**Kick-off: dual-arm torso with dexterous hands**

Robotics laboratories that study two-handed work and robot learning lose months building their own test rigs. We will offer them a finished one: two seven-axis arms, each with a five-finger hand, on a single floor stand. Plan for 250 rigs a year.

What the rig must do:

- Each arm carries 3 kg, hand included, at full stretch. It reaches at least 500 mm from shoulder to wrist centre.
- Each wrist can get to the rig's middle plane at least 400 mm ahead of the stand's axis, so that the hands can work together.
- Any one arm joint turns at 150 degrees a second or more with the load on.
- Each finger presses with at least 8 N at its pad. A grip must survive a power failure.
- The supply is 24 V DC, 300 W for the whole rig. The laboratory's own stop button must cut the drives. With the drives dead, no arm may come down faster than 250 mm/s.

What it must fit:

- Shoulders stand 750 to 950 mm above the floor, beside ordinary benches.
- The stand covers no more than 600 x 600 mm of floor, and does not tip at rest before it is anchored.
- The rig weighs at most 45 kg, for two people to carry. An arm with its hand weighs at most 6 kg, for one fitter to lift into place.
- Beyond its base, an arm is at most 110 mm wide, leads aside.
- Customers also have mounts of their own, so each arm bolts on by four M5 screws on a 70 mm square.

The rig works indoors, in dry rooms, with people nearby.

We build small precision machinery in short runs. Any mould has to open in one straight pull, and every rig is put together by hand.

---

**What 3 kg at full stretch asks of each joint**

I take an upper arm of 310 mm and a forearm of 270 mm, which gives 580 mm to the wrist centre, and put the load 100 mm beyond that. At the shoulder the load makes 3 x 9.81 x 0.68 = 20 N m. I allow 2.9 kg of arm past the shoulder, centred 330 mm out, which adds 9 N m. So the first two joints must hold 29 N m. At the elbow the same sum gives about 13 N m, and the upper-arm roll sees as much when the upper arm is level and the forearm sticks out sideways. The last three joints see about 3 N m.

**One column, two arms in line**

Two upright arms on a table would spare the first joint its gravity load, but they would have to reach down past the table's edge to the work. I bolt the arms to the ends of a crossbeam, with their first axes horizontal and in line at 860 mm. One 65 mm square column carries the 90 mm beam. With both arms forward it bends under 59 N m, and its top moves 59,000 x 800² / (2 x 210,000 x 478,000) = 0.19 mm. A 50 mm tube of the same wall would move more than twice as far.

The foot is a 440 x 510 x 12 mm plate of 21 kg, set forward of the column. Its weight is what keeps the rig upright before anchoring. The stand is sawn tube and laser-cut S235 plate, welded and then powder coated.

**Seven drives in a limb under 110 mm wide**

A one-sided shoulder would set the next link beside its drive. With a 66 mm drive and a 44 mm roll drive next to it, the 110 mm are gone before any cover is on. So the shoulder and elbow drives lie across the limb between two plates, inside a fork. One cheek is driven and the other runs on an idler bearing. The shoulder's metal is 83 mm wide and its cover 93 mm. The idler bearing's middle is 67 mm from the output bearing's, so 55 N m of peak moment from the first joint loads the 15x24x5 idler with up to 820 N, against a static rating of 1.25 kN.

For the reducer, a 27-tooth sun in a 63-tooth ring gives 3.33:1 a stage, so an ordinary planetary train would need four stages to pass 80:1. A two-ring set with stepped planets gives 82.7:1 in one, and its gear space is 15 mm long in the large drive. It pays with an efficiency of about 72%.

| Joint | Needed, N m | Rated / peak, N m |
|---|---|---|
| Base roll, shoulder | 29 | 32 / 55 |
| Upper-arm roll | 13 | 16 / 30 |
| Elbow | 13 | 18 / 36 |
| Forearm roll | 3 | 12 / 24 |
| Wrist swing | 3 | 7 / 14 |
| Wrist bend | 3 | 12 / 24 |

The forearm roll has no second bearing, so its drive gets a larger crossed-roller bearing with a static moment rating of 61 N m, against the elbow's peak of 36 N m.

Housings, motor bases, caps and shafts are turned. Their bearing seats must run true, and at 3,500 drives a year turning needs no special tools. The forks and seats are 6061, milled or laser-cut. Many milled inside corners are 4.2 mm or more, so that an 8 mm cutter gets round them.

**Two wrist axes that cross**

The last two axes should meet in one point, but two 44 mm drives cannot share it. I keep the bend drive there and set the swing drive 133 mm back. A 25 mm crank and a push rod join it to the wrist.

The price is a changing lever. At the -43 degree end the rod acts only 9 mm from the wrist axis, so 14 N m puts 14 / 0.009 = 1,550 N into it. Crank and rod are therefore hardened 42CrMo4, and the prongs that hold the wrist are 7075. The crank's output bearing then carries 1,550 N plus 18 N m of tilt, an equivalent of about 2,640 N against 3.8 kN. That is a margin of 1.4, which is thin. The shock when the swing meets its stop must still be added, and the bearing enlarged if the sum passes 3.8 kN.

**Fingers that hold without current**

Cables in the fingers would need tensioning. A worm servo like the thumb's swivel is 16 mm wide, and a finger is 14.4 mm. So each digit has a bought 10 mm linear servo with a lead screw, which should hold its place unpowered. Its rack turns a pinion of 5 mm radius at the knuckle, so 180 N gives 0.9 N m, and 80 degrees use 7 mm of the 8 mm stroke. A pair of steel links, which cross from one side of the first bone to the other, curls the second bone along with it.

Finger bones are sintered nylon, because their hollows and slots would not leave a straight-pull mould; the hand shells are sintered too. The limb shells are PC-ABS, moulded in halves that pull away from the arm's middle plane. There are twelve different halves, each needed 500 times a year. They have 2 mm walls, 1.5 degrees of draft outside, and 3 degrees where the mould halves shut on each other.

**Power, leads and the stop**

Each arm gets 150 W, or 6.25 A; the plugs bear 6.5 A. The 7 A fuse before them doesn't guard them, so it must be exchanged for one below 6.5 A. One shoulder at rated torque and 180 degrees a second takes 32 x 3.14 / 0.72 = 140 W, so the controller must share power out among the joints. One power pair and one CAN pair run from drive to drive: a free arch over the base roll, flat leads in loose spirals at shoulder and elbow, slack turns round the upper-arm and forearm rolls.

The stop button drops a relay that cuts the drives' bus. Each driver then shorts its motor, which brakes the arm. In normal running, braking energy goes into a 6.8 ohm resistor, 26.6² / 6.8 = 104 W.

**Assembly and service**

The stand is welded and coated first. Each drive is built and tested on the bench, with its board under the rear cap. Then the arm grows outward from the base: shoulder fork, upper arm, elbow, forearm, wrist, rod. Shells and hands come last. A shell comes off by side screws, except the shoulder cover, whose screws lie under round caps and which must come off before the upper-arm shell. As far as the wrist-swing drive, every lead between drives has a plug at each end. To reach the lower plug of the lead that feeds the arm, though, the arm must come off the stand, because the electronics cover is screwed on from beneath the base plate.

**Check against the brief**

- Payload of 3 kg: not shown yet. At rest the worst joints need 29 of 32 N m, but the arm's 2.9 kg and its centre are only allowed for. Both must be worked out from the model, and a sum above 32 N m calls for a stronger drive. The margin of 3 N m is thin, so the drives' rating must be proved on the bench.
- Reach: met, 580 mm.
- Wrists at the middle plane: met. With the shoulder at its 105 degree limit the elbow is 208 mm from the plane and 299 mm ahead, and the forearm adds 172 mm, so 471 mm.
- Speed of 150 degrees a second: to be tested. The joints are laid out for 180 or 225, but the loaded base roll takes 29 x 2.62 / 0.72 = 106 W before winding losses, and its 5 A fuse passes 120 W. Those losses must be worked out before release, and the fuse raised if they exceed 14 W, though to less than the 6.5 A that its plugs bear. From -43 to +45 degrees the wrist swing's crank turns up to 1.5 times as fast as the wrist, which asks 150 x 1.5 / 6 x 82.7 = 3,100 rpm. The wrist bend's winding is laid out for just that, at 225 degrees a second, and would leave nothing to spare, so the swing's stator is wound for 4,650 rpm. It takes 1.5 times the current for the same torque, but the swing is held to 14 N m, and 14 x 1.5 = 21 stays below the 24 N m that the same driver and plug feed in the wrist bend. Near +58 degrees the crank is three times as fast as the wrist, but there the wrist must brake for its stop anyway. Base roll and swing must both be run with the load on.
- Finger force: to be tested. 0.9 N m over an effective 95 mm = 9.5 N with the finger straight, and more as it closes, but friction in the rack and links comes off that.
- Grip without power: to be tested on the bought servos, whose maker must first state that the lead screw locks itself.
- Supply and stop: met, 24 V and 300 W, with the power shared.
- Sinking speed: estimated at 0.15 m/s with the rated load; to be tested. There are no brakes, so an arm always sinks. The speed has yet to be calculated from the motors' winding data, with all joints sinking at once.
- People nearby: not shown. One relay cuts each arm's drives, and if its contact welds, the stop fails. A second relay must be added in series and both monitored, and a risk assessment must settle the contact forces and speeds.
- Shoulder height and floor space: met, 860 mm and 440 x 510 mm.
- Tipping at rest: met. The arms can also point backwards, where the foot reaches only 200 mm. Even with their whole mass counted at the tool faces, and each load 100 mm beyond the wrist, 6.9 kg m stand against 7.1 there, and 5.2 against 8.0 forwards. Sideways, with one arm out, it is 5.6 against 6.5. In motion the rig needs its four anchors.
- Mass: met by estimate, 39.9 kg for the rig and 5.2 kg for an arm with its hand.
- Width: met, 93 mm.
- Mounting: met, four M5 on 70 mm.

Three other weak spots remain. The swing's encoder sits at the crank, so the 0.03 mm play of each rod bush shows at the wrist when the load reverses. A two-finger pinch at 9.5 N and a friction of 0.5 holds only about 1 kg, so heavier things must lie in hooked fingers. And only the bearings are sealed, which limits the rig to the dry rooms of the brief.

design.py (build123d, millimetres) builds the pieces and their assembly, and ends with product, the parts list, where each made piece names the folder of its shop programs. Part 1 of 5:

FILE: design.py
"""Each link has its own frame: X along the straight arm, Y to its front (where the elbow folds and the palm faces)
Z along the shoulder, elbow and wrist-bend axes. A drive's frame has its origin in the front face, Z toward the output."""

import functools
import math
from bisect import bisect
from collections import defaultdict, namedtuple
from itertools import accumulate

from build123d import *


# ---------------------------------------------------------------- axes
SHOULDER, UPPER_ARM, FOREARM, TOOL_FACE = 138, 310, 270, 43
AXES = {  # range from the straight arm, degrees a second
    "base roll": ((-157, 157), 180),
    "shoulder": ((-100, 105), 180),
    "upper-arm roll": ((-160, 160), 180),
    "elbow": ((-60, 125), 225),
    "forearm roll": ((-160, 160), 225),
    "wrist swing": ((-43, 58), 225),
    "wrist bend": ((-90, 90), 225),
}
POSE = {"right": (57, 70, 70, 58, -145, 0, 2), "left": (-70, 101.5, -32, 36.5, 109, -29, 64)}
FINGERS = ("index", "middle", "ring", "little", "thumb")
GRIP = {"right": (42, 40, 40, 45, 52), "left": (23.8, 30.5, 30.5, 23.8, 48.5)}
THUMB_POSE = {"right": 65, "left": 55}
FINGER_RANGE, THUMB_RANGE, SWIVEL_RANGE = (0, 80), (0, 55), (0, 85)
PAYLOAD, ARM_GRAMS, HAND_GRAMS, STAND_GRAMS = 3, 4800, 380, 29500

# ---------------------------------------------------------------- stand
AXIS_HEIGHT = 860  # above the floor
BEAM, BEAM_LENGTH, BEAM_DROP, COLUMN, TUBE_WALL, TUBE_R = 90, 288, 3, 65, 3, 5
PORT, PORT_X, BEAM_TAP_X, BEAM_TAP_Z = 27, 86, (45, 129), 24
COLUMN_TAP_X, COLUMN_TAP_DOWN, LEAD_DOWN = 24, (28, 96), 102
LEAD_HOLE, LEAD_EXIT = 12, 275
END_PLATE, END_WIDTH, END_BELOW, END_ABOVE = 6, 100, 55, 56
GUSSET, GUSSET_LENGTH, GUSSET_HEIGHT, GUSSET_TIP, GUSSET_FLAT = 5, 110, 43, 10, 16
RIB_HEIGHT, RIB_WIDTH = 222, 46
FOOT, FOOT_WIDTH, FOOT_BACK, FOOT_FRONT, ANCHOR, ANCHOR_EDGE = 12, 440, 200, 310, 13, 30
BURR = 0.4  # the cut edges of the foot and of the beam's ports are broken so far
BEAM_Z = AXIS_HEIGHT - BEAM_DROP
COLUMN_TOP = BEAM_Z - BEAM / 2
MOUNT_X = BEAM_LENGTH / 2 + END_PLATE

# ---------------------------------------------------------------- screws
PITCH = {2: 0.4, 2.5: 0.45, 3: 0.5, 4: 0.7, 5: 0.8}
CLEAR = {2: 2.2, 2.5: 2.9, 3: 3.4, 5: 5.5}
CAP_HEAD = {2: 3.8, 2.5: 4.5, 3: 5.5, 5: 8.5}
SUNK_HEAD = 2.24  # ISO 10642: head over thread diameter
TAPPING_PILOT = 1.7
FIT, TIGHT, GLUE, EDGE = 0.04, 0.02, 0.06, 0.3  # play of a pilot, interference, bond gap, lead-in chamfer
K5, REAM = 0.008, 0.01  # interference of a small ball bearing on its shaft; how far under or over a pin's size its hole is reamed
SLIP, PILOT_SLIP = 0.04, 0.05  # play of a hole that goes over one of a set of dowels: at a lap, and on a drive's face, which its pilot centres
MILL_POSITION, JIG_POSITION = 0.02, 0.04  # the zone in which each machine keeps such holes
CLIP_GROOVE, CLIP_OD, CLIP, CLIP_MOUTH = 3.2, 7, 0.6, 2.7  # E-clip DIN 6799
OVERRUN = 1  # degrees from the end of a range to its metal stop

# ---------------------------------------------------------------- drives
LIP, GEAR_FLANGE, BASE_DISC, WINDING, BALL_WIDTH = 1, 1.5, 2, 1.5, 5
PILOT_DEPTH, OUTPUT_THREAD, CAP_FLANGE, CAP_FLOOR, AXLE_WALL, BOARD = 1.5, 6.8, 1, 1.3, 1.25, 1.2
AXLE_ROOT = 24, 2  # across and high: a cone spreads a fork's load from the large cap's axle into its floor
CLAMP_GAP = 0.2  # stays open under the screws that clamp a ring of the output bearing, which may be 0.12 narrow
HEAD_FLATS, HEAD_CORNERS, HEAD_DEEP = 45.8, 51, 10  # of the flanged drive
HEAD_SCREW, HEAD_THREAD, HEAD_DOWEL, HEAD_DOWEL_TOP = 11, 7, (2.5, 6), 2.5  # its screws stand 11 degrees off the diagonals
RING_PIN, NOSE, NOSE_FLAT, HUB_LUG, STOP_BORE = (2.5, 4), 8, 0.5, 22.2, 37.4
ROD_PIN, RING_MAGNET, ENCODER_WELL, ROTOR_SENSOR = 2, (18, 26, 1), 2.4, 13.2
BEARING_BOND = 0.02  # play of the rotor shaft and the idler axle in their bearings, which retaining compound fills
# Each reducer is a two-ring (Wolfrom) planetary set: the sun rolls six stepped planets in a fixed ring, and their smaller step turns the output ring.
SUN, PLANET, FIXED_RING, PLANET_STEP, OUTPUT_RING, PLANETS = 27, 18, 63, 17, 62, 6  # teeth
RATIO, EFFICIENCY = (1 + FIXED_RING / SUN) / (1 - FIXED_RING * PLANET_STEP / (PLANET * OUTPUT_RING)), 0.72  # 82.7:1
SOCKET_DEEP, SOCKET_HIGH, PLUG_IN, BOOT, BOOT_LEVEL, PLUG_ROOM = 7.7, 2, 5, 4.6, 1.7, 0.9  # Molex Pico-Lock, 2 mm pitch
COIL_SOCKET, COIL_LEVEL, GUIDE_BORE, FLAT_WAY = (0, -12.5), 5.2, 9.5, 6  # the flat lead's clock spring behind a large board


class Drive(namedtuple("Drive", "size family od length bore race seat race_width lip hub mouth module gears stator stack poles shaft ball boss screw mounts mount_pcd "
                                "out_pcd pilot base_pcd base_screws cap_screw cap_angles rear_pcd axle axle_length ports phase_ways register rod rated peak")):
    """One size of joint drive, with the planes of its stack from the front face back."""

    z_output = property(lambda s: -s.lip - CLAMP_GAP)
    z_gears = property(lambda s: -s.lip - s.race_width)
    z_plate = property(lambda s: s.z_gears - 2)
    z_step = property(lambda s: (s.z_plate + s.z_base) / 2)
    z_base = property(lambda s: s.z_gears - s.gears)
    z_shoulder = property(lambda s: s.z_base + GEAR_FLANGE + CLAMP_GAP * bool(s.lip))
    z_core = property(lambda s: s.z_base - BASE_DISC - 2.5)
    z_tail = property(lambda s: s.z_core - s.stack)
    z_hub = property(lambda s: s.z_tail - WINDING - 0.5)
    z_magnets = property(lambda s: s.z_hub - 2)
    z_sensed = property(lambda s: s.z_magnets - RING_MAGNET[2])
    z_cap = property(lambda s: s.z_magnets - 3 - BOARD)
    z_screws = property(lambda s: (s.z_cap - s.length + CAP_FLANGE) / 2 + 0.5)
    cap_depth = property(lambda s: s.length + s.z_cap)
    drum = property(lambda s: (OUTPUT_RING + 8.5) * s.module)
    board = property(lambda s: s.bore - 1)
    board_pcd = property(lambda s: s.bore - 6)
    rotor = property(lambda s: s.bore - 2.2)
    nose = property(lambda s: s.shaft - 0.2)
    room = property(lambda s: s.bore / 2 - 5 - 1.5 * bool(s.rear_pcd))


SMALL = Drive("small", "small", od=44, length=45, bore=39.6, race=20, seat=31, race_width=5, lip=LIP, hub=24, mouth=28, module=0.4, gears=12.5, stator=32, stack=8, poles=12,
              shaft=6, ball=13, boss=16, screw=2.5, mounts=4, mount_pcd=39, out_pcd=16, pilot=9, base_pcd=35.4, base_screws=4, cap_screw=2, cap_angles=(0, 120, 240),
              rear_pcd=0, axle=8, axle_length=4, ports=(-40, 40), phase_ways=6, register=0, rod=32, rated=12, peak=24)
LONG = SMALL._replace(size="long", length=53, stack=16, register=34, rod=40, rated=16, peak=30)  # twice the motor; its gears set the rating
# Where no second bearing helps, at the forearm roll and the crank, the small motor and gears have an RB2508 (C0 3.8 kN, 61 N m), which the mounting plate clamps.
FLANGED = SMALL._replace(size="flanged", length=47, race=25, seat=41, race_width=8, lip=0, hub=28.5, mouth=36, mounts=8, mount_pcd=46, axle=0, axle_length=0)
MEDIUM = Drive("medium", "large", od=60, length=56, bore=55, race=30, seat=46, race_width=8, lip=LIP, hub=34, mouth=43, module=0.6, gears=15, stator=47, stack=10, poles=18,
               shaft=8, ball=16, boss=20, screw=3, mounts=6, mount_pcd=53.5, out_pcd=24, pilot=14, base_pcd=50.5, base_screws=8, cap_screw=2.5, cap_angles=(65, 115, 245, 295),
               rear_pcd=48, axle=15, axle_length=8, ports=(0,), phase_ways=8, register=0, rod=40, rated=18, peak=36)
LARGE = MEDIUM._replace(size="large", length=66, stack=20, rod=50, rated=32, peak=55)

# ---------------------------------------------------------------- base
BASE_PLATE, BASE_WIDTH, BASE_BACK, BASE_FRONT = 4, 80, 41, 55
BASE_BOLTS = 70
BASE_OD, BASE_BORE, BASE_TOP, BASE_PCD, J1_X, BASE_ROOF = 70, 60.4, 87, 65.2, 79, 4
BASE_WINDOW, GROMMET_LIP = (9, 14), 1.3  # either plug of the trunk passes it
TICK, BASE_TICK, PLATE_TICK = 0.4, 8, 4  # zero marks of the first axis: depth and lengths
BASE_NOTCH, BASE_NOTCH_TOP, J1_LUG, J1_WAY = 24, 23.5, 10, 23.6  # for the plugs under the cover; half angle of the stop lug, and its way's radius
BOX_HALF, BOX_TOP, BOX_WALL, PANEL_Y, PANEL = 28, 82, 2.5, 52, 2
BOX_BLEND, BOX_REAR, BOX_FLARE = 32, 18, 3  # from where to where the cover's skin sweeps out to meet the tube, and how far
PANEL_SCREWS = [(11, -24), (11, 24), (52, -24), (52, 24), (78, 0)]
SOCKET_AT, SOCKET_D, JACK_AT, JACK, USB_AT, USB = (18, -11), 14, (19, 10), (16.5, 17.7), (33, 0), (3.2, 9)  # push-pull, RJ45 and USB-C sockets
ANTENNA_AT, LAMP_AT, SERVICE_AT, SERVICE = (44, -13), (43, 16), (39, 40), 7
JACK_MOUTH, USB_MOUTH, USB_HIGH = (10, 11.9), (2.56, 8.34), 15  # IEC 60603-7 and USB Type-C
RADIO_AT, LIGHT_PIPE = (63.5, -5.7), 13
TRUNK_AT, BASE_ROLL_AT, BRAKE_AT = (9.8, 0), (48, -13.5), (48, 18)  # sockets on the controller's back
TRUNK_HIGH, TRUNK_MATED, TRUNK_HALF, TRUNK_CATCH, TRUNK_LATCH = 9.9, 17.3, 2.2, (3.6, 6.6), 4.7  # Molex Micro-Fit 3.0; its latch faces the base plate
RESISTOR_AT, RESISTOR, RESISTOR_HOLE, RESISTOR_LEADS = (-5, 17.5), (20.7, 15.8, 5), 5.3, (5, 10.2, 2.4)  # TO-247 case; length, pitch and height of its leads
CONTROL_Y, CONTROL_SCREWS = 37.5, [(32, -20), (32, 20), (61, -16.5), (61, 16.5)]
BOX_SCREWS = [(41, -22), (41, 22)]

# ---------------------------------------------------------------- shoulder and upper arm
BLOCK_X, BLOCK_HALF, BLOCK_TOP, BLOCK_WELL, BLOCK_WAY = -50, 18, -26, 30.4, 13
BLOCK_LEAD, BLOCK_PORT, BLOCK_BUSH, PLUG_WINDOW = -42.5, 11, (18, 6), (-28.5, 7)  # the trunk's upper plug passes the port, and is reached through the rear plate
PORT_FACE, PORT_Y, PORT_DEEP = 13, -sum(BLOCK_BUSH), 11  # a spot face, on which the port's drill starts square and the bush ends
BLOCK_FLOOR, HUB_FLOOR, SWING_FLOOR = 7, 4.5, 13.5  # under the heads of the output screws
PLATE_R, CHEEK, CHEEK_R, CHEEK_GAP, IDLER = 31.5, 4, 23, 0.5, (15, 24, 5)
DOWEL, DOWEL_LENGTH, FORK_LUG = 4, 10, 15  # two dowels take the torque at each lap; half angle of the stop lug
Lap = namedtuple("Lap", "end low high screws dowels dowel")
Fork = namedtuple("Fork", "axis drive plate foot tail port notch")
SHOULDER_FORK = Fork("shoulder", LARGE, 4, Lap(BLOCK_X, -BLOCK_HALF, BLOCK_HALF, [(-45.5, -13.5), (-45.5, 13.5)], [(-35.5, -13.5), (-35.5, 13.5)], DOWEL),
                     Lap(57, -16, 16, [(39.5, 10.5), (46, 0), (52.5, -10.5)], [(39.5, -10.5), (52.5, 10.5)], 5), 180, 35)
ELBOW_FORK = Fork("elbow", MEDIUM, 3, Lap(-50, -14, 10, [(-37, 5.5), (-41.5, -2), (-45.5, -9.5)], [(-37, -10), (-45.5, 6)], DOWEL),
                  Lap(50, -14, 10, [(36.5, 5.5), (41, -2), (45.5, -9.5)], [(36.5, -10), (46, 6)], DOWEL), 215, -42)
Seat = namedtuple("Seat", "fork drive rear neck face plate half hole screw entry")  # a roll drive goes in sideways, by entry behind its place
J3_SEAT = Seat(SHOULDER_FORK, LONG, 35, 90, 111, 5, 20, LONG.register, (96, 14), 1.8)
J5_SEAT = Seat(ELBOW_FORK, FLANGED, 32.5, 78, 89, 4, 18, FLANGED.mouth, (60, 0), 2.8)
RAIL_IN, RAIL_OUT, J3_DOWEL, J5_EARS = 23, 29, (3, 14), (23, 26.5)
TUBE_OD, TUBE_BORE, TUBE_FLANGE, TUBE_FOOT, TUBE_END, ROLL_BEARING = 34.2, 31, 46, 4, 235.5, (25, 32, 4)
ROLL_OD, ROLL_BORE, ROLL_END = 26, 21.5, 262
YOKE_X, YOKE_HALF, YOKE_WIDE, YOKE_BAR, YOKE_PIN = -74, 16, 18, -33, -62
EAR_END, EAR_Y, EAR_HALF, SLIT, CLAMP_SCREWS = -55.5, 22.5, 8, 4.4, [(-69.5, 19.2), (-60, 19.2)]
STOP_RING, STOP_RING_OD, STOP_R, YOKE_LUG, J5_STOP, J5_STOP_R = 3, 38.4, 23, 3.4, 3, 22.5  # stops of the two roll axes

# ---------------------------------------------------------------- forearm and wrist
J6_X, J6_Y, J6_Z, J6_PLATE, J6_WALL = 137, 17.5, 3, 2.5, 2.6
J6_FOOT, J6_FOOT_HALF, J6_SLOT, TONGUE_Y, TONGUE_TOP, TONGUE_END = 96.5, 22.5, 12.5, 11, 16, 186
NECK_R, NECK_END, SWING_UNDER, CHANNEL_X, CHANNEL_HALF = 18.5, 107.5, -5, 166, 13  # the cable winds on the neck
BEAM_X, BEAM_END, BEAM_HALF, BEAM_UNDER = 162, 218, 9, -6
TONGUE_SCREWS, TONGUE_DOWELS = [(166.5, 4.5), (174, 0), (181.5, -4.5)], [(166, -4.5), (182, 4.5)]
PRONG_IN, PRONG_OUT, PRONG_R, PRONG_X, PRONG_TOP, PRONG_NECK = 24.65, 28, 11, 191, 18, (-14, -2)
PRONG_SCREWS, PRONG_DOWELS = [(195.5, 4.5), (211, -4.5)], [(195, -4.5), (211, 4.5)]
PIVOT_BUSH, PIVOT_FLANGE, EYE_BUSH, BUSH_PLAY, EYE_PIN, PIN_END = (10, 12, 4), (18, 1), (5, 7, 4), 0.03, 15, 0.75
CRANK, CRANK_ARM, CRANK_ROOT, CRANK_TIP, CRANK_STOP, CRANK_STOP_R = 25, 2.5, 12, 5.5, 5, 23.5
SWING_TORQUE = 7, 14  # the driver's current limit follows the linkage, whose ratio is 1 or more; at most 1550 N in the rod
ROD, ROD_LENGTH, ROD_HALF, ROD_JOG, JOG_ANGLE, JOG_R, EYE_R = 4, 123.5, 4, 38, 12, 8, 5.3
EYE, EYE_Y, EYE_BOSS = (-20, 26), 18.8, 4.2
J7_Z, J7_TURN, SLEEVE_R, SLEEVE_LIP, SLEEVE_FLAT = 22, -10, 23.7, 2.5, 23.6
TOOL_HALF, TOOL_CHEEK, TOOL_CHEEK_R, TOOL_X, TOOL_OD, TOOL_BORE, TOOL_FLOOR, TOOL_PAD = 25, 3, 16, 30.5, 48, 40, 2.5, 11
TOOL_SCREWS, TOOL_RADIAL_X, WRIST_IDLER = [(39, -6), (39, 6)], 38.5, (8, 12, 3.5)
TOOL_WAIST, TOOL_RIM = 30, 1  # radius from a cheek's disc into its tail; the chamfer round its face
TENON, TENON_DEEP, TOOL_LEAD_IN, TOOL_RELIEF = (33, 36.6), 2, 1, 2.5  # the driven cheek's tenon takes the wrist's torque
TENON_ROOM, IDLER_ROOM, TENON_PLACE = 0.03, 0.1, 0.02  # beside each flank of that tenon, and of the idler cheek's, which its bearing places; plus or minus on the close flanks
OUTLET_X, OUTLET_Y, OUTLET = 200, -31.5, (7, 16)
OUTLET_DEEP, FUSE, FUSE_Z = 8, (2.8, 7.1), -5

# ---------------------------------------------------------------- shells: rows of (x, back, front, half width, fullness)
WALL, DRAFT, END_DRAFT, RIB, ELBOW_RIB, RIB_ROOT, SEAM = 2, 1.5, 0.6, 1.5, 1.7, 0.5, 0.2
SHUT_OFF = 3  # draft of the inside at the rim, and of the windows' edges: the mould's halves shut on each other there
GATE, GATE_STAGGER, GATE_RELIEF = 3, 4, (4, 0.4)  # each half is gated on its rim, and the other's rim is relieved over the vestige
COVER_GATE, UPPER_GATE, ROOT_GATE, ELBOW_GATE, FOREARM_GATE, CUFF_GATE = (90, -1), (150, -1), (-52, -1), (62, -1), (145, 1), (180, -1)  # x; back or front
FACET, BEVEL = 0.5, (5, 1.2)  # depth of the flats along the limbs' corners; width and depth of the band along the shoulder cover's edge
UPPER_ROWS = [(60, -32.5, 35, 42.3, 3.7), (80, -34, 39.5, 42.2, 3.3), (100, -34, 42, 42, 3.1), (135, -34, 43, 41.8, 3.1),
              (180, -33, 38.5, 40.5, 3.2), (205, -32, 35.5, 39.5, 3.3), (234, -30.5, 31.5, 38.3, 3.4)]
UPPER_PANEL = [(76, 39.2), (92, 40.2), (133, 42), (230, 31.8)]  # x and y of the creases between the flats on the upper arm's front
COVER_ROWS = [(2, -26, 29, 45, 6), (30, -26.5, 33, 45, 6), (45, -30.5, 35, 45, 4.8),
              *((x, back - 2.5, front + 2.5, half + 2.5, n) for x, back, front, half, n in UPPER_ROWS[:6])]
ROOT_ROWS = [(-84, -30.7, 31.7, 38.4, 3.4), (-68, -29.5, 29.7, 37.9, 3.6), (-55, -28.5, 24.5, 37.4, 4), (-40, -28, 18.4, 37.1, 5.5), (-14, -28, 8.5, 36.7, 6)]
ELBOW_ROWS = [(4, -29, 14, 39.9, 9), (27, -29, 15.3, 39.8, 9), (44, -30, 25.2, 39, 5.6), (62, -32, 31.2, 37.4, 4.2), (80, -33, 33.5, 36, 3.8), (104, -34, 34.5, 34.7, 3.7)]
FOREARM_ROWS = [(96, -33.7, 34.2, 35.1, 3.7), (120, -35.3, 35.2, 33.8, 4.5), (140, -35.5, 35.3, 32.6, 5), (165, -34.5, 34.3, 30.6, 5),
                (196, -32, 32, 28.2, 4.5), (220, -29.5, 29.8, 26.1, 4.2), (243, -27, 27.3, 24.2, 4.2)]
UPPER_SEAM, FOREARM_SEAM, CUFF_END, ROLL_GAP = 230, 100, 239, 0.3
COVER_EDGE = [(192, -50), (160, -1, 8), (90, 10, 8), (74, 25, 12), (74, 50)]
CUFF_EDGE = [(107, -45), (107, -33.5, 14), (181, 8, 40), (198, 27, 14), (198, 45)]
SHOULDER_DISH, ELBOW_DISH, CAP_R, CAP, CAP_BOSS, CAP_SCREW = (33.5, 46.5), (32, 41), 19.5, 1.5, 4.7, (-14.5, 0)
ROOT_SCREW, FOREARM_SCREW, CUFF_SCREW = (-57, 0), (112, 0), (213, 0)
UPPER_POSTS, ELBOW_POSTS, CUFF_POSTS = [(175, -22), (175, 22)], [(91, 26)], [(165, -27)]  # a dowel in each ties the halves
COVER_PEGS, PEG = [(75, 0), (155, -14)], 2.5  # the cover's tail is pressed into the shell under it
NOTCH_X, NOTCH_Y, NOTCH = 217, 21.1, 6.4

# ---------------------------------------------------------------- hand
FINGER_PITCH = 20
KNUCKLES = [(121, 1.5, 6.5), (125, 0.5, 1.5), (125, -0.5, -1.5), (121, -1.5, -6.5)]  # x, pitches toward the thumb, splay
PROXIMAL, FINGER_HALF, KNUCKLE_R, JOINT_R, TONGUE_HALF, FORK_HALF, TUNNEL, PLAY = 35, 7.2, 7.5, 6.8, 3.7, 5, 4.8, 0.3
ROD_THREAD, ROD_SHOULDER = 2, -5
PUSH_Y, RACK, RACK_BACK, RACK_HEAD, RACK_TIP, KNUCKLE_SHAFT, FINGER_PIN = -5, 4, 2.6, -11.6, 1.5, 3, 2.5  # the pinion has 20 teeth of module 0.5
SHOE_GAP, RACK_WAY, RACK_SLOT, JOURNAL = 0.05, 7, 4.5, 0.03  # behind the rack; its bore and slot in the root; play of a pin in a reamed hole
PUSH, SWIVEL_TORQUE = (180, 240), (0.5, 0.8)  # rated and peak: newtons of a finger's servo, N m of the thumb's swivel
ROOT_ARM, TIP_ARM = (4.2, -40), (4.5, 68)  # radius and angle of the links' pins about the knuckle and the middle joint; a grip pulls on the links, 190 N at most
LINK, LINK_Z, LINK_WAIST, LINK_RIM, STUB, LINK_PIN = 1, 4.3, 2.4, 1, 2.5, (2, 9.8)
TIP_BEND, TIP_SEAT, TIP_LENGTH, TIP_R, TIP_PLUG = 22, 23, 20, 6.4, 15
SERVO_D, SERVO_REAR, SERVO_FRONT, ROOT_REAR, ROOT_FRONT, ROOT_STEP, ROOT_HALF, ROOT_SCREWS = 10, -49, -12, -27, -8, -5.2, 6.2, (-23, -15)
FRAME_Y, FRAME, FRAME_END, LEDGE_Y, LEDGE_STEP, LEDGE_END, LEDGE_SCREWS = 5, 4, 113, -1, 52, 61, [(47.5, -8), (47.5, 8), (57.5, 0)]
THUMB_AT, THUMB_TILT, THUMB_REACH, SWIVEL_X, SWIVEL, SWIVEL_SHAFT, SWIVEL_SCREWS = (59, 14, 15), 66, 49, 80, (18, 10, 16), (5, 12), (87, 95)
BACK_SCREWS, PALM_SCREWS, HAND_BOARD_SCREWS = [(101, -18.5), (101, 18.5)], [(104, 0), (66, -15)], [(50, 0), (66, 0)]
HAND_WALL, HAND_SPLIT, STANDOFF, BUTTON_X, BUTTON_Y, BUTTON, PALM_SEAT, THUMB_SUNK = 1.5, 4, 12, 59, -19.1, 12, 19.6, 1.5
BACK_ROWS = [(44, 18, 20, 2.2, 0), (51, 23.5, 22.5, 2.3, 0), (64, 29.8, 23, 2.8, 0), (80, 34.2, 21.4, 3.7, 0.7), (96, 37, 19.6, 5, 2),
             (110, 38.7, 18.5, 5.5, 4), (126, 40.2, 17.9, 5.5, 6)]  # x, half width, height, fullness, depth between the knuckles
PALM_ROWS = [(44, 18, 13, 2.3, 0), (51, 23.5, 16, 2.6, 0), (64, 29.8, 18, 3, 0), (80, 34.2, 18.6, 3.6, 0), (96, 37, 18.4, 3.8, 0),
             (104, 38, 17, 3.8, 0), (112, 38.9, 12.5, 3.8, 0)]
SIDE_LEAD, SERVO_HOLE, SERVO_PORT = (68, 1.5), (58, -12), 6  # where the data lead leaves the hand's edge, and the swivel's lead passes the frame
INNER_PLUG, OUTER_PLUG, HAND_INLET, HAND_CAN = (69, 8), (58.5, 17), (57, 5), (66, 14.5)  # on the hand's board; the plugs by their mouths
PHONE, PHONE_AT, PHONE_OUT = (71, 8.5, 147), (114.5, 26.85, -10), 130

# ---------------------------------------------------------------- cables
SUPPLY_LEAD, TRUNK, BUS, FLAT_BUS = 4.5, 4, 3, 1.3  # a 0.5 mm2 power pair (1 mm2 in the first) and a CAN pair in each; the last is flat, 4.5 wide
SERVO_LEAD, PHASE_STRIP, COAX = 1.2, 0.6, 1.13  # three cores; a flat strip for the three phases and the winding's thermistor
CORE = 1.2  # a single core, 0.35 mm2 in PTFE
COIL = 16, 10  # outer and inner radius of the clock spring at the shoulder and the elbow, 1.6 turns at mid-range
UPPER_WINDING, FOREARM_WINDING = (348, 900), (321, 760)  # length and degrees of the slack turns at mid-range


# ================================================================ features
SUB, CUT = Mode.SUBTRACT, Mode.INTERSECT
X, Y, Z = Vector(1, 0, 0), Vector(0, 1, 0), Vector(0, 0, 1)


def at(x, y, z, way=Z, x_dir=None):
    """A place whose Z points along way: out of the face, for a hole or a screw."""
    return Location(Plane((x, y, z), x_dir=x_dir, z_dir=way))


def polar(r, angle):
    return r * math.cos(math.radians(angle)), r * math.sin(math.radians(angle))


def slope(angle):
    return math.tan(math.radians(angle))


def circle_of(pcd, count, z=0, start=0, way=Z):
    return [at(*polar(pcd / 2, start + 360 * k / count), z, way) for k in range(count)]


def radial(r, z, angles):
    return [at(*polar(r, a), z, Vector(*polar(1, a), 0)) for a in angles]


def under(frame, places):
    return [frame * place for place in places]


def outline(*corners):
    """A face through corners (u, v) or (u, v, radius)."""
    with BuildSketch(mode=Mode.PRIVATE) as sketch:
        Polygon(*(c[:2] for c in corners), align=None)
        for u, v, r in (c for c in corners if len(c) == 3):
            fillet(sketch.vertices().sort_by_distance((u, v, 0))[0], r)
    return sketch.face()


def rectangle(u0, u1, v0, v1, r=0):
    return outline(*((u, v, r) if r else (u, v) for u, v in ((u0, v0), (u1, v0), (u1, v1), (u0, v1))))


def disc(r, u=0, v=0):
    return Face(Wire.make_circle(r)).moved(Pos(u, v))


def d_section(d, play=0):
    """A shaft with a flat."""
    return (disc((d + play) / 2) & rectangle(-d, (d + play) / 2 - NOSE_FLAT, -d, d)).face()


def slot(a, b, width):
    with BuildSketch(mode=Mode.PRIVATE) as sketch:
        SlotCenterPoint(((a[0] + b[0]) / 2, (a[1] + b[1]) / 2), b, width)
    return sketch.face()


def merged(*faces, blend=0):
    """Faces as one, with the corners between them filled to the radius blend."""
    with BuildSketch(mode=Mode.PRIVATE) as sketch:
        for face in faces:
            add(face)
        if blend:
            own = [Vector(v) for face in faces for v in face.vertices()]
            fillet([v for v in sketch.vertices() if all((Vector(v) - p).length > 1e-4 for p in own)], blend)
    return sketch.face()


def tangent(r, u, v, side):
    """Where a line from (u, v) touches the circle r about the origin."""
    return polar(r, math.degrees(math.atan2(v, u) + side * math.acos(r / math.hypot(u, v))))


def teardrop(r, neck, end, low, high, corner=2):
    """A disc that tapers to a tail from low to high, which runs from neck to end along u."""
    return merged(disc(r), outline(tangent(r, neck, low, -1), (neck, low, 8), (end, low, corner), (end, high, corner), (neck, high, 8), tangent(r, neck, high, 1)))


def sector(r, start, end, corner=0):
    """A slice of a disc between two angles, with its outer corners rounded."""
    with BuildSketch(mode=Mode.PRIVATE) as sketch:
        with BuildLine():
            CenterArc((0, 0), r, start, end - start)
            Polyline(polar(r, end), (0, 0), polar(r, start))
        make_face()
        if corner:
            fillet([v for v in sketch.vertices() if Vector(v).length > 1], corner)
    return sketch.face()


def prism(face, axis, start, end):
    """A face drawn in (y, z), (x, z) or (x, y), extruded along X, Y or Z."""
    plane, way = {"X": (Plane.YZ, X), "Y": (Plane.XZ, Y), "Z": (Plane.XY, Z)}[axis]
    return Solid.extrude((plane * face).translate(way * start), way * (end - start))


def slab(face, axis, start, end, mode=Mode.ADD):
    add(prism(face, axis, start, end), mode=mode)


def chamfered(points):
    """A lathe outline of (r, z), where (r, z, c) is a corner broken by c."""
    out = []
    for before, (r, z, *c), after in zip(points[-1:] + points, points, points[1:] + points[:1]):
        for other in (before, after) if c else ():
            step = c[0] / math.dist((r, z), other[:2])
            out.append((r + (other[0] - r) * step, z + (other[1] - z) * step))
        out += [] if c else [(r, z)]
    return out


def revolved(points):
    return Solid.revolve(Face(Wire.make_polygon([(r, 0, z) for r, z in chamfered(points)])), 360, Axis.Z)


def turned(points, place=Location(), mode=Mode.ADD):
    add(revolved(points).moved(place), mode=mode)


def sleeve(bore, od, start, end, edge=0):
    lead = (edge,) if edge else ()
    return [(bore / 2, start, *(lead if bore else ())), (od / 2, start, *lead), (od / 2, end, *lead), (bore / 2, end, *(lead if bore else ()))]


def drilled(places, steps, proud=0.5):
    """Holes of the outline steps (r, z), cut down from each place."""
    tool = revolved([(0, proud), (steps[0][0], proud), *steps, *([(0, steps[-1][1])] if steps[-1][0] else [])])
    add([tool.moved(place) for place in places], mode=SUB)


def plain(places, d, depth, proud=0.5):
    drilled(places, [(d / 2, -depth)], proud)


def blind(places, d, depth):
    drilled(places, [(d / 2, -depth), (0, -depth - 0.3 * d)])


def tapped(places, d, depth):
    """Blind threads, with two pitches of drilled hole and the drill's point under them."""
    core, floor = d - PITCH[d], depth + 2 * PITCH[d]
    drilled(places, [(d / 2, -depth), (core / 2, -depth), (core / 2, -floor), (0, -floor - 0.3 * core)])


def countersunk(places, d, depth):
    head, hole = SUNK_HEAD * d / 2, CLEAR[d] / 2
    drilled(places, [(head + 0.3, 0.3), (hole, hole - head), (hole, -depth)])


def dowel_holes(places, d, depth):
    """Blind, and reamed to grip a dowel that goes in so deep."""
    blind(places, d - REAM, depth + 0.6)


def ticks(places, length):
    """V-grooves, each from its place along X and out over the edge."""
    end = Solid.revolve(Plane.YZ * outline((0, -TICK), (2 * TICK, TICK), (0, TICK)), 180, Axis.Z)
    groove = prism(outline((0, -TICK), (2 * TICK, TICK), (-2 * TICK, TICK)), "X", 0, length + 1).fuse(end)
    add([groove.moved(place) for place in places], mode=SUB)


def meet(a, ra, b, rb, side):
    """The pin that joins a lever ra about a to a link rb about b."""
    d = math.dist(a, b)
    angle = math.atan2(b[1] - a[1], b[0] - a[0]) + side * math.acos((ra * ra + d * d - rb * rb) / (2 * ra * d))
    return a[0] + ra * math.cos(angle), a[1] + ra * math.sin(angle)


def heading(a, b):
    return math.degrees(math.atan2(b[1] - a[1], b[0] - a[0]))


# ================================================================ sculpted bodies
def arch_points(x, y0, y1, high, n, floor, lean, dip=0, flare=0):
    """An arch across X from the floor up to high. n: 2 an ellipse, 6 nearly square. dip sinks valleys between the knuckles; flare adds to the lean at its feet."""
    y, half, rise = (y0 + y1) / 2, (y1 - y0) / 2, high - floor
    points = []
    for k in range(401):
        t = k * math.pi / 400
        up = math.sin(t) ** (2 / n) if 0 < k < 400 else 0
        across = (half - lean * rise * up + flare * rise * max(0.5 - up, 0) ** 2) * math.copysign(abs(math.cos(t)) ** (2 / n), math.cos(t))
        valley = dip * math.cos(math.pi * across / FINGER_PITCH) ** 4 * (abs(across) < 1.5 * FINGER_PITCH)
        points.append(Vector(x, y + across, floor + rise * up - valley))
    return points


def fair_curve(fine, spans):
    """A spline of even spans along closely set points."""
    run = [0, *accumulate((b - a).length for a, b in zip(fine, fine[1:]))]
    spots = [(bisect(run, s := run[-1] * k / spans) - 1, s) for k in range(1, spans)]
    points = [fine[0], *(fine[i] + (fine[i + 1] - fine[i]) * ((s - run[i]) / (run[i + 1] - run[i])) for i, s in spots), fine[-1]]
    ways = [(b - a).normalized() * (run[-1] / spans) for a, b in (fine[:2], fine[-2:])]
    return Edge.make_spline(points, ways, parameters=list(range(spans + 1)), scale=False)


def half_section(fine, spans=12, facet=0):
    """An arch, closed along its floor; with facet, its two shoulders are cut flat so deep."""
    arcs = [fine]
    for way in (Z + Y, Z - Y) if facet else ():
        rest = arcs.pop()
        rise = [p.dot(way.normalized()) for p in rest]
        level = max(rise) - facet
        first, *_, last = (k for k, h in enumerate(rise) if h > level)
        start, end = (rest[a] + (rest[b] - rest[a]) * ((level - rise[a]) / (rise[b] - rise[a])) for a, b in ((first - 1, first), (last, last + 1)))
        arcs += [rest[:first - 1] + [start], [end] + rest[last + 2:]]
    return Wire([edge for arc, after in zip(arcs, arcs[1:] + arcs[:1]) for edge in (fair_curve(arc, spans // len(arcs)), Edge.make_line(arc[-1], after[0]))])


def even(rows, step=9):
    """Rows at even steps, on curves that pass through the given ones and never overshoot them."""
    rates = [[(v - u) / (b[0] - a[0]) for u, v in zip(a, b)] for a, b in zip(rows, rows[1:])]
    slopes = [rates[0], *([2 * p * q / (p + q) if p * q > 0 else 0 for p, q in zip(a, b)] for a, b in zip(rates, rates[1:])), rates[-1]]
    count, out = round((rows[-1][0] - rows[0][0]) / step), []
    for i in range(count + 1):
        x = rows[0][0] + (rows[-1][0] - rows[0][0]) * i / count
        k = min(bisect([r[0] for r in rows], x), len(rows) - 1) - 1
        h = rows[k + 1][0] - rows[k][0]
        t = (x - rows[k][0]) / h
        out.append([(1 + 2 * t) * (1 - t) ** 2 * a + t * (1 - t) ** 2 * h * p + t * t * (3 - 2 * t) * b + t * t * (t - 1) * h * q
                    for a, b, p, q in zip(rows[k], rows[k + 1], slopes[k], slopes[k + 1])])
    return out


def half_body(rows, wall=0, facet=0):
    """The +Z half of a limb, drafted from its parting plane and reaching a little under it; with wall, the room inside."""
    flare = slope(SHUT_OFF - DRAFT) * wall / WALL
    return Solid.make_loft([half_section(arch_points(x, back + wall, front - wall, half - wall, n, -1 - wall / 2, slope(DRAFT), flare=flare), facet=facet)
                            for x, back, front, half, n in even(rows)])


def drafted(face, start, end, angle=END_DRAFT):
    """A prism along Z that has the face's size at start, and narrows toward end."""
    return Solid.extrude_taper(Face(face.outer_wire()).translate(Z * start), Z * (end - start), angle)


# ================================================================ standard parts
def make_screw(name):
    standard, size = name.split()
    d, length = (float(v) for v in size.lstrip("M").split("x"))
    r, tip = d / 2, [(0, -length), (0.38 * d, -length), (d / 2, 0.12 * d - length)]
    point = [(0, -length), (0.1, -length), (r, (1.2 if standard == "WOOD" else 0.8) * d - length)]
    head, socket = {
        "ISO4762": ([(r, 0), (CAP_HEAD.get(d, 0) / 2, 0), (CAP_HEAD.get(d, 0) / 2, d, 0.1 * d), (0, d)], d),
        "ISO10642": ([(r, r - SUNK_HEAD * r), (SUNK_HEAD * r, 0), (0, 0)], 0),
        "WOOD": ([(r, -r), (d, 0), (0, 0)], 0),
        "TAPPING": ([(r, 0), (0.95 * d, 0), (0.95 * d, 0.45 * d), (0.64 * d, 0.83 * d), (0, 0.83 * d)], 0.83 * d),
    }[standard]
    with BuildPart() as screw:
        turned((tip if standard.startswith("ISO") else point) + head)
        slab(outline(*(polar(0.37 * d, 60 * k) for k in range(6))), "Z", socket - 0.45 * d, socket, SUB)
    return screw.part


def make_round(bore, od, length, edge=0):
    """A pin, ring or spacer standing on z = 0."""
    with BuildPart() as part:
        turned(sleeve(bore, od, 0, length, edge))
    return part.part


def make_insert():
    with BuildPart() as insert:
        turned(sleeve(3, 4, -4, 0))
    return insert.part


def make_grommet(hole, wall):
    """Its flange stands on z = 0."""
    bore, neck = 0.375 * hole, hole / 2 + TIGHT
    with BuildPart() as grommet:
        turned([(bore, -wall), (neck, -wall, EDGE), (neck, 0), (hole / 2 + 1.5, 0), (hole / 2 + 1.5, 1.5, 0.6), (bore, 1.5)])
    return grommet.part


def make_dowel(d, length):
    return make_round(0, d, length, 0.1 * d)


def make_socket(ways):
    """It lies on a board at z = 0, with its mouth at x = 0 toward +X and a key along one corner."""
    with BuildPart() as socket:
        slab(rectangle(-ways - 2, ways + 2, 0, SOCKET_HIGH), "X", -SOCKET_DEEP, 0)
        slab(plug_section(ways), "X", -PLUG_IN, 0, SUB)
    return socket.part


def plug_section(ways, play=0):
    half, low, high = ways + 1 - play, 0.25 + play, SOCKET_HIGH - 0.25 - play
    return outline((-half, low), (half, low), (half, high - 0.7), (half - 0.7, high), (-half, high))


def make_plug(ways, boot=False):
    """In its socket's frame. A round lead leaves by a moulded boot beyond the board's edge."""
    with BuildPart() as plug:
        slab(plug_section(ways, 0.02), "X", -PLUG_IN, 0)
        slab(rectangle(-ways - 1, ways + 1, 0.1, SOCKET_HIGH), "X", 0, 3)
        if boot:
            slab(rectangle(-ways - 1, ways + 1, BOOT_LEVEL - BOOT / 2, BOOT_LEVEL + BOOT / 2, 1), "X", 2, 5)
    return plug.part


def make_clip():
    with BuildPart() as clip:
        turned(sleeve(CLIP_GROOVE, CLIP_OD, 0, CLIP))
        slab(rectangle(0, CLIP_OD, -CLIP_MOUTH / 2, CLIP_MOUTH / 2), "Z", 0, CLIP, SUB)
    return clip.part


def make_inner_ring(bore, od, width, share=0.32):
    return make_round(bore, bore + share * (od - bore), width)


def make_outer_ring(bore, od, width, share=0.32):
    return make_round(bore + share * (od - bore) + 0.3, od, width)


# ================================================================ joint drives
def mount_holes(s, z=0):
    if s is FLANGED:
        return [place for side in (1, -1) for place in circle_of(s.mount_pcd, s.mounts // 2, z, 45 + side * HEAD_SCREW)]
    return circle_of(s.mount_pcd, s.mounts, z, 180 / s.mounts)


def mount_dowels(s, z):
    """The two dowels that take the housing's torque, on a roll drive and at the crank."""
    return circle_of(s.mount_pcd, 2, z, 45 if s is FLANGED else 90)


def head_outline(flats=0, corners=0, blend=0):
    """The flanged drive's square head, grown by so much."""
    half = HEAD_FLATS / 2 + flats
    head = (disc(HEAD_CORNERS / 2 + corners) & rectangle(-half, half, -half, half)).face()
    return head.fillet_2d(blend, head.vertices()) if blend else head


def output_holes(s, z):
    return circle_of(s.out_pcd, 6, z, 30)


def drive_pins(s):
    """The output's three dowels, as thick as its screws and as far proud."""
    return circle_of(s.out_pcd, 3, -s.lip, 60, -Z)


def base_holes(s, z):
    return circle_of(s.base_pcd, s.base_screws, z, 180 / s.base_screws, -Z)


def ring_pins(s, z):
    return circle_of(s.base_pcd, 4, z, 0, -Z)


def rear_holes(s, z):
    return circle_of(s.rear_pcd, 4, z, 45, -Z)


def board_holes(s, z):
    return circle_of(s.board_pcd, 2, z, 90)


def cap_screws(s):
    return radial(s.od / 2 - 0.15, s.z_screws, s.cap_angles)


def board_sockets(s):
    """(x, y, heading, ways) of each socket's mouth on the back of a driver board: the bus at the rim, then the motor, then the clock spring."""
    bus = [(*polar(s.board / 2 - 1.8, angle), angle, 4) for angle in s.ports]
    return [*bus, (8.5 - s.board / 2, 0, 180, s.phase_ways), *[(*COIL_SOCKET, 0, 4)] * bool(s.rear_pcd)]


def socket_at(s, k):
    x, y, angle, _ = board_sockets(s)[k]
    return at(x, y, s.z_cap, -Z, Vector(*polar(1, angle), 0))


def notch(angle, width, start, end):
    """An opening through a round wall, from start to end along Z."""
    slab(rectangle(8, 40, -width / 2, width / 2).moved(Rot(0, 0, angle)), "Z", start, end, SUB)


def hub_outline(s, top):
    """What every link has on a drive's output: a pilot in the output gear, and a hub that its screws draw onto the bearing's inner ring alone."""
    pilot, tip = (s.pilot - FIT) / 2, s.z_output - PILOT_DEPTH + 0.3
    return [(0, tip), (pilot, tip, EDGE), (pilot, -s.lip), (s.hub / 2, -s.lip), (s.hub / 2, top), (0, top)]


def hub_pin_holes(s, frame=Location(), through=0):
    places, d = under(frame, drive_pins(s)), s.screw + PILOT_SLIP
    if through:
        plain(places, d, through + 1)
    else:
        blind(places, d, s.screw + 0.6)


def hub_lug(s, frame, angle, half, reach, start, end):
    """The stop lug on a hub."""
    add(prism(merged(disc(s.hub / 2), sector(reach, angle - half, angle + half), blend=1.6), "Z", start, end).moved(frame))


def stop_way(axis, angle, half, reach, corner=0):
    """The opening in which a hub and its lug turn through an axis's range; its ends are the stops."""
    low, high = AXES[axis][0]
    return merged(disc(STOP_BORE / 2), sector(reach, angle + low - OVERRUN - half, angle + high + OVERRUN + half, corner))


def housing_outline(s):
    end, seat, ring = CAP_FLANGE - s.length, (s.seat - TIGHT) / 2, (s.register - FIT) / 2
    rear = [(s.od / 2, end, EDGE), (s.bore / 2, end, EDGE), (s.bore / 2, s.z_shoulder)]
    if s is FLANGED:  # its bearing goes in from the front, and stands proud
        head, web, relief = HEAD_CORNERS / 2, (SMALL.seat - TIGHT) / 2, s.z_gears - 0.5
        return [(seat, -CLAMP_GAP, EDGE), (head, -CLAMP_GAP, EDGE), (head, -HEAD_DEEP), (s.od / 2, -HEAD_DEEP), *rear,
                (web, s.z_shoulder, EDGE), (web, relief), (s.mouth / 2, relief), (s.mouth / 2, s.z_gears), (seat, s.z_gears)]
    front = [(s.mouth / 2, PILOT_DEPTH, EDGE), (ring, PILOT_DEPTH, EDGE), (ring, 0)] if s.register else [(s.mouth / 2, 0, EDGE)]
    return [*front, (s.od / 2, 0, 0.5), *rear, (seat, s.z_shoulder, EDGE), (seat, -s.lip), (s.mouth / 2, -s.lip)]


def make_housing(s):
    with BuildPart() as housing:
        turned(housing_outline(s))
        for angle in s.ports:  # the bus plugs go in here, from outside
            notch(angle, 12.4, -s.length, s.z_cap + PLUG_ROOM)
        if s is FLANGED:
            slab(head_outline(corners=1), "Z", -s.length, 0, CUT)
            dowel_holes(mount_dowels(s, -CLAMP_GAP), HEAD_DOWEL[0], HEAD_DOWEL[1] - HEAD_DOWEL_TOP - CLAMP_GAP)
        if s is LONG:
            blind(mount_dowels(s, 0), J3_DOWEL[0] + PILOT_SLIP, J3_DOWEL[1] - J3_SEAT.plate - TUBE_FOOT + 0.6)
        tapped(mount_holes(s, 0 if s.lip else -CLAMP_GAP), s.screw, 2.5 * s.screw if s.lip else HEAD_THREAD)
        tapped(base_holes(s, s.z_shoulder), 2, 5.2)
        blind(ring_pins(s, s.z_shoulder), RING_PIN[0] + PILOT_SLIP, RING_PIN[1] + 0.6)
        countersunk(cap_screws(s), s.cap_screw, 3)
    return housing.part


def motor_base_outline(s):
    rim, boss, ball, rear = (s.bore - FIT) / 2, (s.boss - GLUE) / 2, (s.ball - TIGHT / 2) / 2, s.z_base - BASE_DISC
    return [(ball, s.z_base, EDGE), (rim, s.z_base, EDGE), (rim, rear), (boss + 1, rear), (boss + 1, s.z_core), (boss, s.z_core),
            (boss, s.z_tail, EDGE), (ball, s.z_tail, EDGE), (ball, s.z_tail + BALL_WIDTH), (ball - 1, s.z_tail + BALL_WIDTH),
            (ball - 1, s.z_base - BALL_WIDTH), (ball, s.z_base - BALL_WIDTH)]

def make_motor_base(s):
    with BuildPart() as base:
        turned(motor_base_outline(s))
        plain(base_holes(s, s.z_base - BASE_DISC), CLEAR[2], BASE_DISC + 1)
    return base.part


def rotor_shaft_outline(s):
    bore, nose, seat, spigot, front = ROD_PIN / 2 + 0.4, (s.nose - FIT) / 2, (s.shaft - BEARING_BOND) / 2, (s.stator + 0.6 - GLUE) / 2, s.z_base + NOSE
    ring = (RING_MAGNET[0] - GLUE) / 2
    return [(bore, front), (nose, front, EDGE), (nose, s.z_base), (seat, s.z_base - 0.4), (seat, s.z_tail), (seat + 1, s.z_tail), (seat + 1, s.z_hub),
            (spigot, s.z_hub, EDGE), (spigot, s.z_hub - 1.2), (s.rotor / 2, s.z_hub - 1.2), (s.rotor / 2, s.z_magnets),
            (ring, s.z_magnets), (ring, s.z_sensed), (2.9, s.z_sensed), (2.9, s.z_sensed + ENCODER_WELL), (bore, s.z_sensed + ENCODER_WELL)]


def make_rotor_shaft(s):
    """Its nose slides into the sun gear, which floats among the planets, and drives it by a flat.

    Nothing backs the bearings' inner rings, so it slides into them too and is bonded; a weight on it preloads the rear bearing while the compound cures.
    """
    with BuildPart() as shaft:
        turned(rotor_shaft_outline(s))
        slab(rectangle((s.nose - FIT) / 2 - NOSE_FLAT, s.shaft, -s.shaft, s.shaft), "Z", s.z_base, 0, SUB)
    return shaft.part


def rear_cap_outline(s):
    """From the board's seat at z = 0 back to the floor; on that the hollow axle, if it carries an idler bearing, which slides on with its cheek and is bonded."""
    rim, room, back, axle, bore = (s.bore - FIT) / 2, s.room, -s.cap_depth, (s.axle - BEARING_BOND) / 2, s.axle / 2 - AXLE_WALL
    root = [(AXLE_ROOT[0] / 2, back), (axle, back - AXLE_ROOT[1])] if s.rear_pcd else [(axle, back)]
    middle = [*root, (axle, back - s.axle_length, EDGE), (bore, back - s.axle_length, EDGE), (bore, back + CAP_FLOOR, EDGE)]
    return [(room, 0, EDGE), (rim, 0, EDGE), (rim, back + CAP_FLANGE), (s.od / 2, back + CAP_FLANGE), (s.od / 2, back, 0.5),
            *(middle if s.axle else [(0, back), (0, back + CAP_FLOOR)]), (room, back + CAP_FLOOR)]


def make_rear_cap(s):
    with BuildPart() as cap:
        turned(rear_cap_outline(s))
        for _, _, angle, ways in board_sockets(s)[:len(s.ports) + 1]:
            notch(angle, 2 * ways + 6, CAP_FLOOR - s.cap_depth, 1)
        plain(radial(s.bore / 2, s.z_screws - s.z_cap, s.cap_angles), s.cap_screw, 7.5)
        plain(board_holes(s, 0), 2, s.cap_depth + 1)
        if s.rear_pcd:
            plain(rear_holes(s, -s.cap_depth), s.screw, s.cap_depth + 1)
    return cap.part


def make_driver_board(s):
    with BuildPart() as board:
        slab(disc(s.board / 2), "Z", 0, BOARD)
        slab(rectangle(-s.board, 1.2 - s.board / 2, -s.board, s.board), "Z", 0, BOARD, SUB)  # the motor's lead passes this flat
        plain(board_holes(s, BOARD), CLEAR[2], BOARD + 1)
    return board.part


def make_lead_guide():
    """Glued on an idler cheek's face at z = 0, it reaches through the hollow axle and holds the inner end of the clock spring."""
    tube = MEDIUM.axle - 3.1
    reach = MEDIUM.cap_depth + cheek_face(ELBOW_FORK) - MEDIUM.length / 2 - SOCKET_HIGH - 0.6
    with BuildPart() as guide:
        slab(merged(disc(7), rectangle(0, 19, -6, 6, 1)), "Z", -2, -0.8)
        slab(rectangle(11.5, 19, -6, 6, 1), "Z", -0.8, 0)
        turned(sleeve(0, tube, -2, reach, EDGE))
        slab(merged(disc(GUIDE_BORE / 2), rectangle(0, 20, -FLAT_WAY / 2, FLAT_WAY / 2)), "Z", -2, reach, SUB)
    return guide.part


def make_stator(s):
    root, tooth, rim = s.boss / 2 + 1.5, 0.09 * s.stator, s.stator / 2
    shoe = rim * math.pi / s.poles - 0.5
    with BuildPart() as stator:
        slab(rectangle(root - 1, rim, -tooth / 4, tooth / 4), "Z", s.z_tail, s.z_core)
        slab(rectangle(rim - 1.3, rim, -shoe, shoe), "Z", s.z_tail, s.z_core)
        slab(outline((root + 0.5, -0.32 * tooth), (rim - 1.6, -shoe + 0.3), (rim - 1.6, shoe - 0.3), (root + 0.5, 0.32 * tooth)), "Z", s.z_tail - WINDING, s.z_core + WINDING)
        slab(disc(rim), "Z", s.z_hub, 0, CUT)
        add([stator.part.rotate(Axis.Z, 360 * k / s.poles) for k in range(1, s.poles)])
        turned(sleeve(s.boss, 2 * root, s.z_tail, s.z_core))
    return stator.part


def make_magnet_ring(s):
    with BuildPart() as ring:
        turned(sleeve(s.stator + 0.6, s.rotor, s.z_hub - 1.2, s.z_core))
    return ring.part


def make_ring_gear(s):
    """The fixed ring; its four dowels take the torque. Behind a lip its flange stands clear of the housing, so that its nose clamps the bearing's outer ring."""
    teeth, flange = FIXED_RING * s.module / 2, s.z_base + GEAR_FLANGE
    nose, seat = s.z_gears if s.lip else s.z_plate, ((s if s.lip else SMALL).seat - FIT - TIGHT) / 2
    with BuildPart() as gear:  # all gears are drawn at their pitch circles
        turned([(s.drum / 2 + 0.2, nose), (seat, nose, EDGE), (seat, flange), (s.bore / 2 - 0.1, flange), (s.bore / 2 - 0.1, s.z_base),
                (teeth, s.z_base), (teeth, s.z_step - 0.15), (s.drum / 2 + 0.2, s.z_step - 0.15)])
        for place in ring_pins(s, flange):
            turned([(0, 0), (RING_PIN[0] / 2, 0), (RING_PIN[0] / 2, -RING_PIN[1], EDGE), (0, -RING_PIN[1])], place)
        plain(base_holes(s, s.z_base), CLEAR[2], GEAR_FLANGE)
    return gear.part


def make_sun_gear(s):
    """Shut in between the rotor's front bearing and the output gear."""
    teeth, neck, boss, front = SUN * s.module / 2, (SUN - 4) * s.module / 2, s.shaft / 2 + 1, s.z_plate - 0.2
    with BuildPart() as gear:
        turned([(0, s.z_base), (boss, s.z_base), (boss, s.z_base + 0.4), (teeth, s.z_base + 0.4), (teeth, s.z_step), (neck, s.z_step), (neck, front), (0, front)])
        slab(d_section(s.nose), "Z", s.z_base, front, SUB)
    return gear.part


def make_output_gear(s):
    """The output ring with its flange and dowels; the planets are drawn as part of it."""
    race, teeth, shoulder, floor = s.race / 2 + TIGHT / 4, OUTPUT_RING * s.module / 2, s.z_gears - 0.4, s.z_output - PILOT_DEPTH
    planet, step = (count * s.module / 2 - 0.1 for count in (PLANET, PLANET_STEP))
    with BuildPart() as gear:
        turned([(0, floor), (s.pilot / 2, floor), (s.pilot / 2, s.z_output, EDGE), (race, s.z_output, EDGE), (race, s.z_gears), (s.hub / 2, s.z_gears),
                (s.hub / 2, shoulder), (s.drum / 2, shoulder), (s.drum / 2, s.z_step + 0.15), (teeth, s.z_step + 0.15), (teeth, s.z_plate), (0, s.z_plate)])
        for place in circle_of((SUN + PLANET) * s.module, PLANETS):
            turned([(0, s.z_plate), (step, s.z_plate), (step, s.z_step - 0.1), (planet, s.z_step - 0.1), (planet, s.z_base + 0.4), (0, s.z_base + 0.4)], place)
        for place in drive_pins(s):
            turned([(0, CLAMP_GAP), (s.screw / 2, CLAMP_GAP), (s.screw / 2, -s.screw, EDGE), (0, -s.screw)], place)
        plain(output_holes(s, s.z_output), s.screw, OUTPUT_THREAD)
        plain([at(0, 0, s.z_plate, -Z)], ROD_PIN - TIGHT / 2, s.rod - s.z_plate + s.z_sensed)
    return gear.part


# ================================================================ stand
def square_tube(size, axis, start, end):
    slab(rectangle(-size / 2, size / 2, -size / 2, size / 2, TUBE_R), axis, start, end)
    inner = size / 2 - TUBE_WALL
    slab(rectangle(-inner, inner, -inner, inner, TUBE_R - TUBE_WALL), axis, start, end, SUB)


def make_beam():
    with BuildPart() as beam:
        square_tube(BEAM, "X", -BEAM_LENGTH / 2, BEAM_LENGTH / 2)
        drilled([at(s * PORT_X, -BEAM / 2, 0, -Y) for s in (-1, 1)], [(PORT / 2 + BURR, 0), (PORT / 2, -BURR), (PORT / 2, -TUBE_WALL - 1)])
        plain([at(s * x, -BEAM / 2, t * BEAM_TAP_Z, -Y) for x in BEAM_TAP_X for s in (-1, 1) for t in (-1, 1)], 4, TUBE_WALL + 1)
        plain([at(0, 0, -BEAM / 2, -Z)], PORT, TUBE_WALL + 1)  # vent into the column
    return beam.part


LEAD_HOLES = [at(s * COLUMN / 2, 0, -LEAD_DOWN, X * s) for s in (-1, 1)]
EXIT_HOLE = at(0, COLUMN / 2, LEAD_EXIT - COLUMN_TOP, Y)  # the supply leaves here


def make_column():
    with BuildPart() as column:
        square_tube(COLUMN, "Z", FOOT - COLUMN_TOP, 0)
        plain([at(s * COLUMN_TAP_X, -COLUMN / 2, -down, -Y) for down in COLUMN_TAP_DOWN for s in (-1, 1)], 4, TUBE_WALL + 1)
        plain(LEAD_HOLES, LEAD_HOLE, TUBE_WALL + 1)
        plain([EXIT_HOLE], 2 * LEAD_HOLE, TUBE_WALL + 1)
    return column.part


BASE_BOLT_HOLES = [(u * BASE_BOLTS / 2, v * BASE_BOLTS / 2) for u in (-1, 1) for v in (-1, 1)]


def make_end_plate():
    with BuildPart() as plate:
        slab(rectangle(-END_WIDTH / 2, END_WIDTH / 2, -END_BELOW, END_ABOVE, 8), "Z", 0, END_PLATE)
        plain([at(u, v, END_PLATE) for u, v in BASE_BOLT_HOLES], 5, END_PLATE + 1)
    return plate.part


def make_gusset():
    with BuildPart() as gusset:
        slab(outline((0, 0), (0, -GUSSET_HEIGHT), (GUSSET_FLAT, -GUSSET_HEIGHT), (GUSSET_LENGTH, -GUSSET_TIP), (GUSSET_LENGTH, 0)), "Z", 0, GUSSET)
    return gusset.part


def make_rib():
    with BuildPart() as rib:
        slab(outline((0, 0), (RIB_WIDTH, 0), (RIB_WIDTH, 10), (2, RIB_HEIGHT), (0, RIB_HEIGHT)), "Z", 0, GUSSET)
    return rib.part


ANCHORS = [at(s * (FOOT_WIDTH / 2 - ANCHOR_EDGE), y, FOOT) for s in (-1, 1) for y in (ANCHOR_EDGE - FOOT_FRONT, FOOT_BACK - ANCHOR_EDGE)]


def make_foot():
    with BuildPart() as foot:
        slab(rectangle(-FOOT_WIDTH / 2, FOOT_WIDTH / 2, -FOOT_FRONT, FOOT_BACK, ANCHOR_EDGE), "Z", 0, FOOT)
        plain(ANCHORS, ANCHOR, FOOT + 1)
        chamfer(foot.faces().sort_by(Axis.Z)[-1].edges(), BURR)
    return foot.part


# ================================================================ base
J1_AT = at(J1_X, 0, 0, X, Y)
TUBE_SCREWS = under(at(0, 0, 0, X, Y), circle_of(BASE_PCD, 6, 0, 30, -Z))
BOX_FEET = [at(0, y, z, -X) for y, z in BOX_SCREWS]
LEAD_X, RESISTOR_ON = BASE_PLATE + BASE_WINDOW[0] / 2, at(BASE_PLATE, *RESISTOR_AT, X, Y)
BASE_TICKS = [at(0, s * BASE_OD / 2, BASE_TOP - J1_X - BASE_TICK, Y * s, Z) for s in (1, -1)]


def arch(inset=0):
    r, centre = BOX_HALF - inset, BOX_TOP - BOX_HALF
    return merged(rectangle(BASE_PLATE + inset, centre, -r, r), disc(r, centre))


def make_base_plate():
    with BuildPart() as plate:
        slab(rectangle(-BASE_BACK, BASE_FRONT, -BASE_WIDTH / 2, BASE_WIDTH / 2, 5), "X", 0, BASE_PLATE)
        plain([at(BASE_PLATE, y, z, X) for y, z in BASE_BOLT_HOLES], CLEAR[5], BASE_PLATE + 1)
        countersunk(TUBE_SCREWS + BOX_FEET, 3, BASE_PLATE + 1)
        plain([RESISTOR_ON], 3, BASE_PLATE + 1)
    return plate.part


def make_brake_resistor():
    """About its screw's hole, with its leads cut short."""
    (long, wide, thick), (reach, pitch, level) = RESISTOR, RESISTOR_LEADS
    front = long - RESISTOR_HOLE
    with BuildPart() as resistor:
        slab(rectangle(-RESISTOR_HOLE, front, -wide / 2, wide / 2, 0.5), "Z", 0, thick)
        for s in (-1, 1):
            slab(rectangle(front, front + reach, s * pitch / 2 - 0.75, s * pitch / 2 + 0.75), "Z", level - 0.3, level + 0.3)
        plain([at(0, 0, thick)], 3.6, thick + 1)
    return resistor.part


def make_split_grommet():
    """Slit from its foot to the lead, which it grips; drawn as it bends to the base tube."""
    high, wide = BASE_WINDOW
    outer, inner = BASE_OD / 2, BASE_BORE / 2
    with BuildPart() as grommet:
        slab((disc(outer + GROMMET_LIP) - disc(outer)).face(), "X", BASE_PLATE, BASE_PLATE + high + GROMMET_LIP)
        slab((disc(inner) - disc(inner - GROMMET_LIP)).face(), "X", BASE_PLATE, BASE_PLATE + high - PLAY)
        slab(((disc(outer) - disc(inner)) & rectangle(-BASE_OD, 0, -wide / 2, wide / 2)).face(), "X", BASE_PLATE, BASE_PLATE + high)
        slab(rectangle(-BASE_OD, 0, -wide / 2 - GROMMET_LIP, wide / 2 + GROMMET_LIP), "X", 0, BASE_TOP, CUT)
        slab(merged(disc(TRUNK / 2, LEAD_X), rectangle(0, LEAD_X, -0.05, 0.05)), "Y", -BASE_OD, 0, SUB)
    return grommet.part
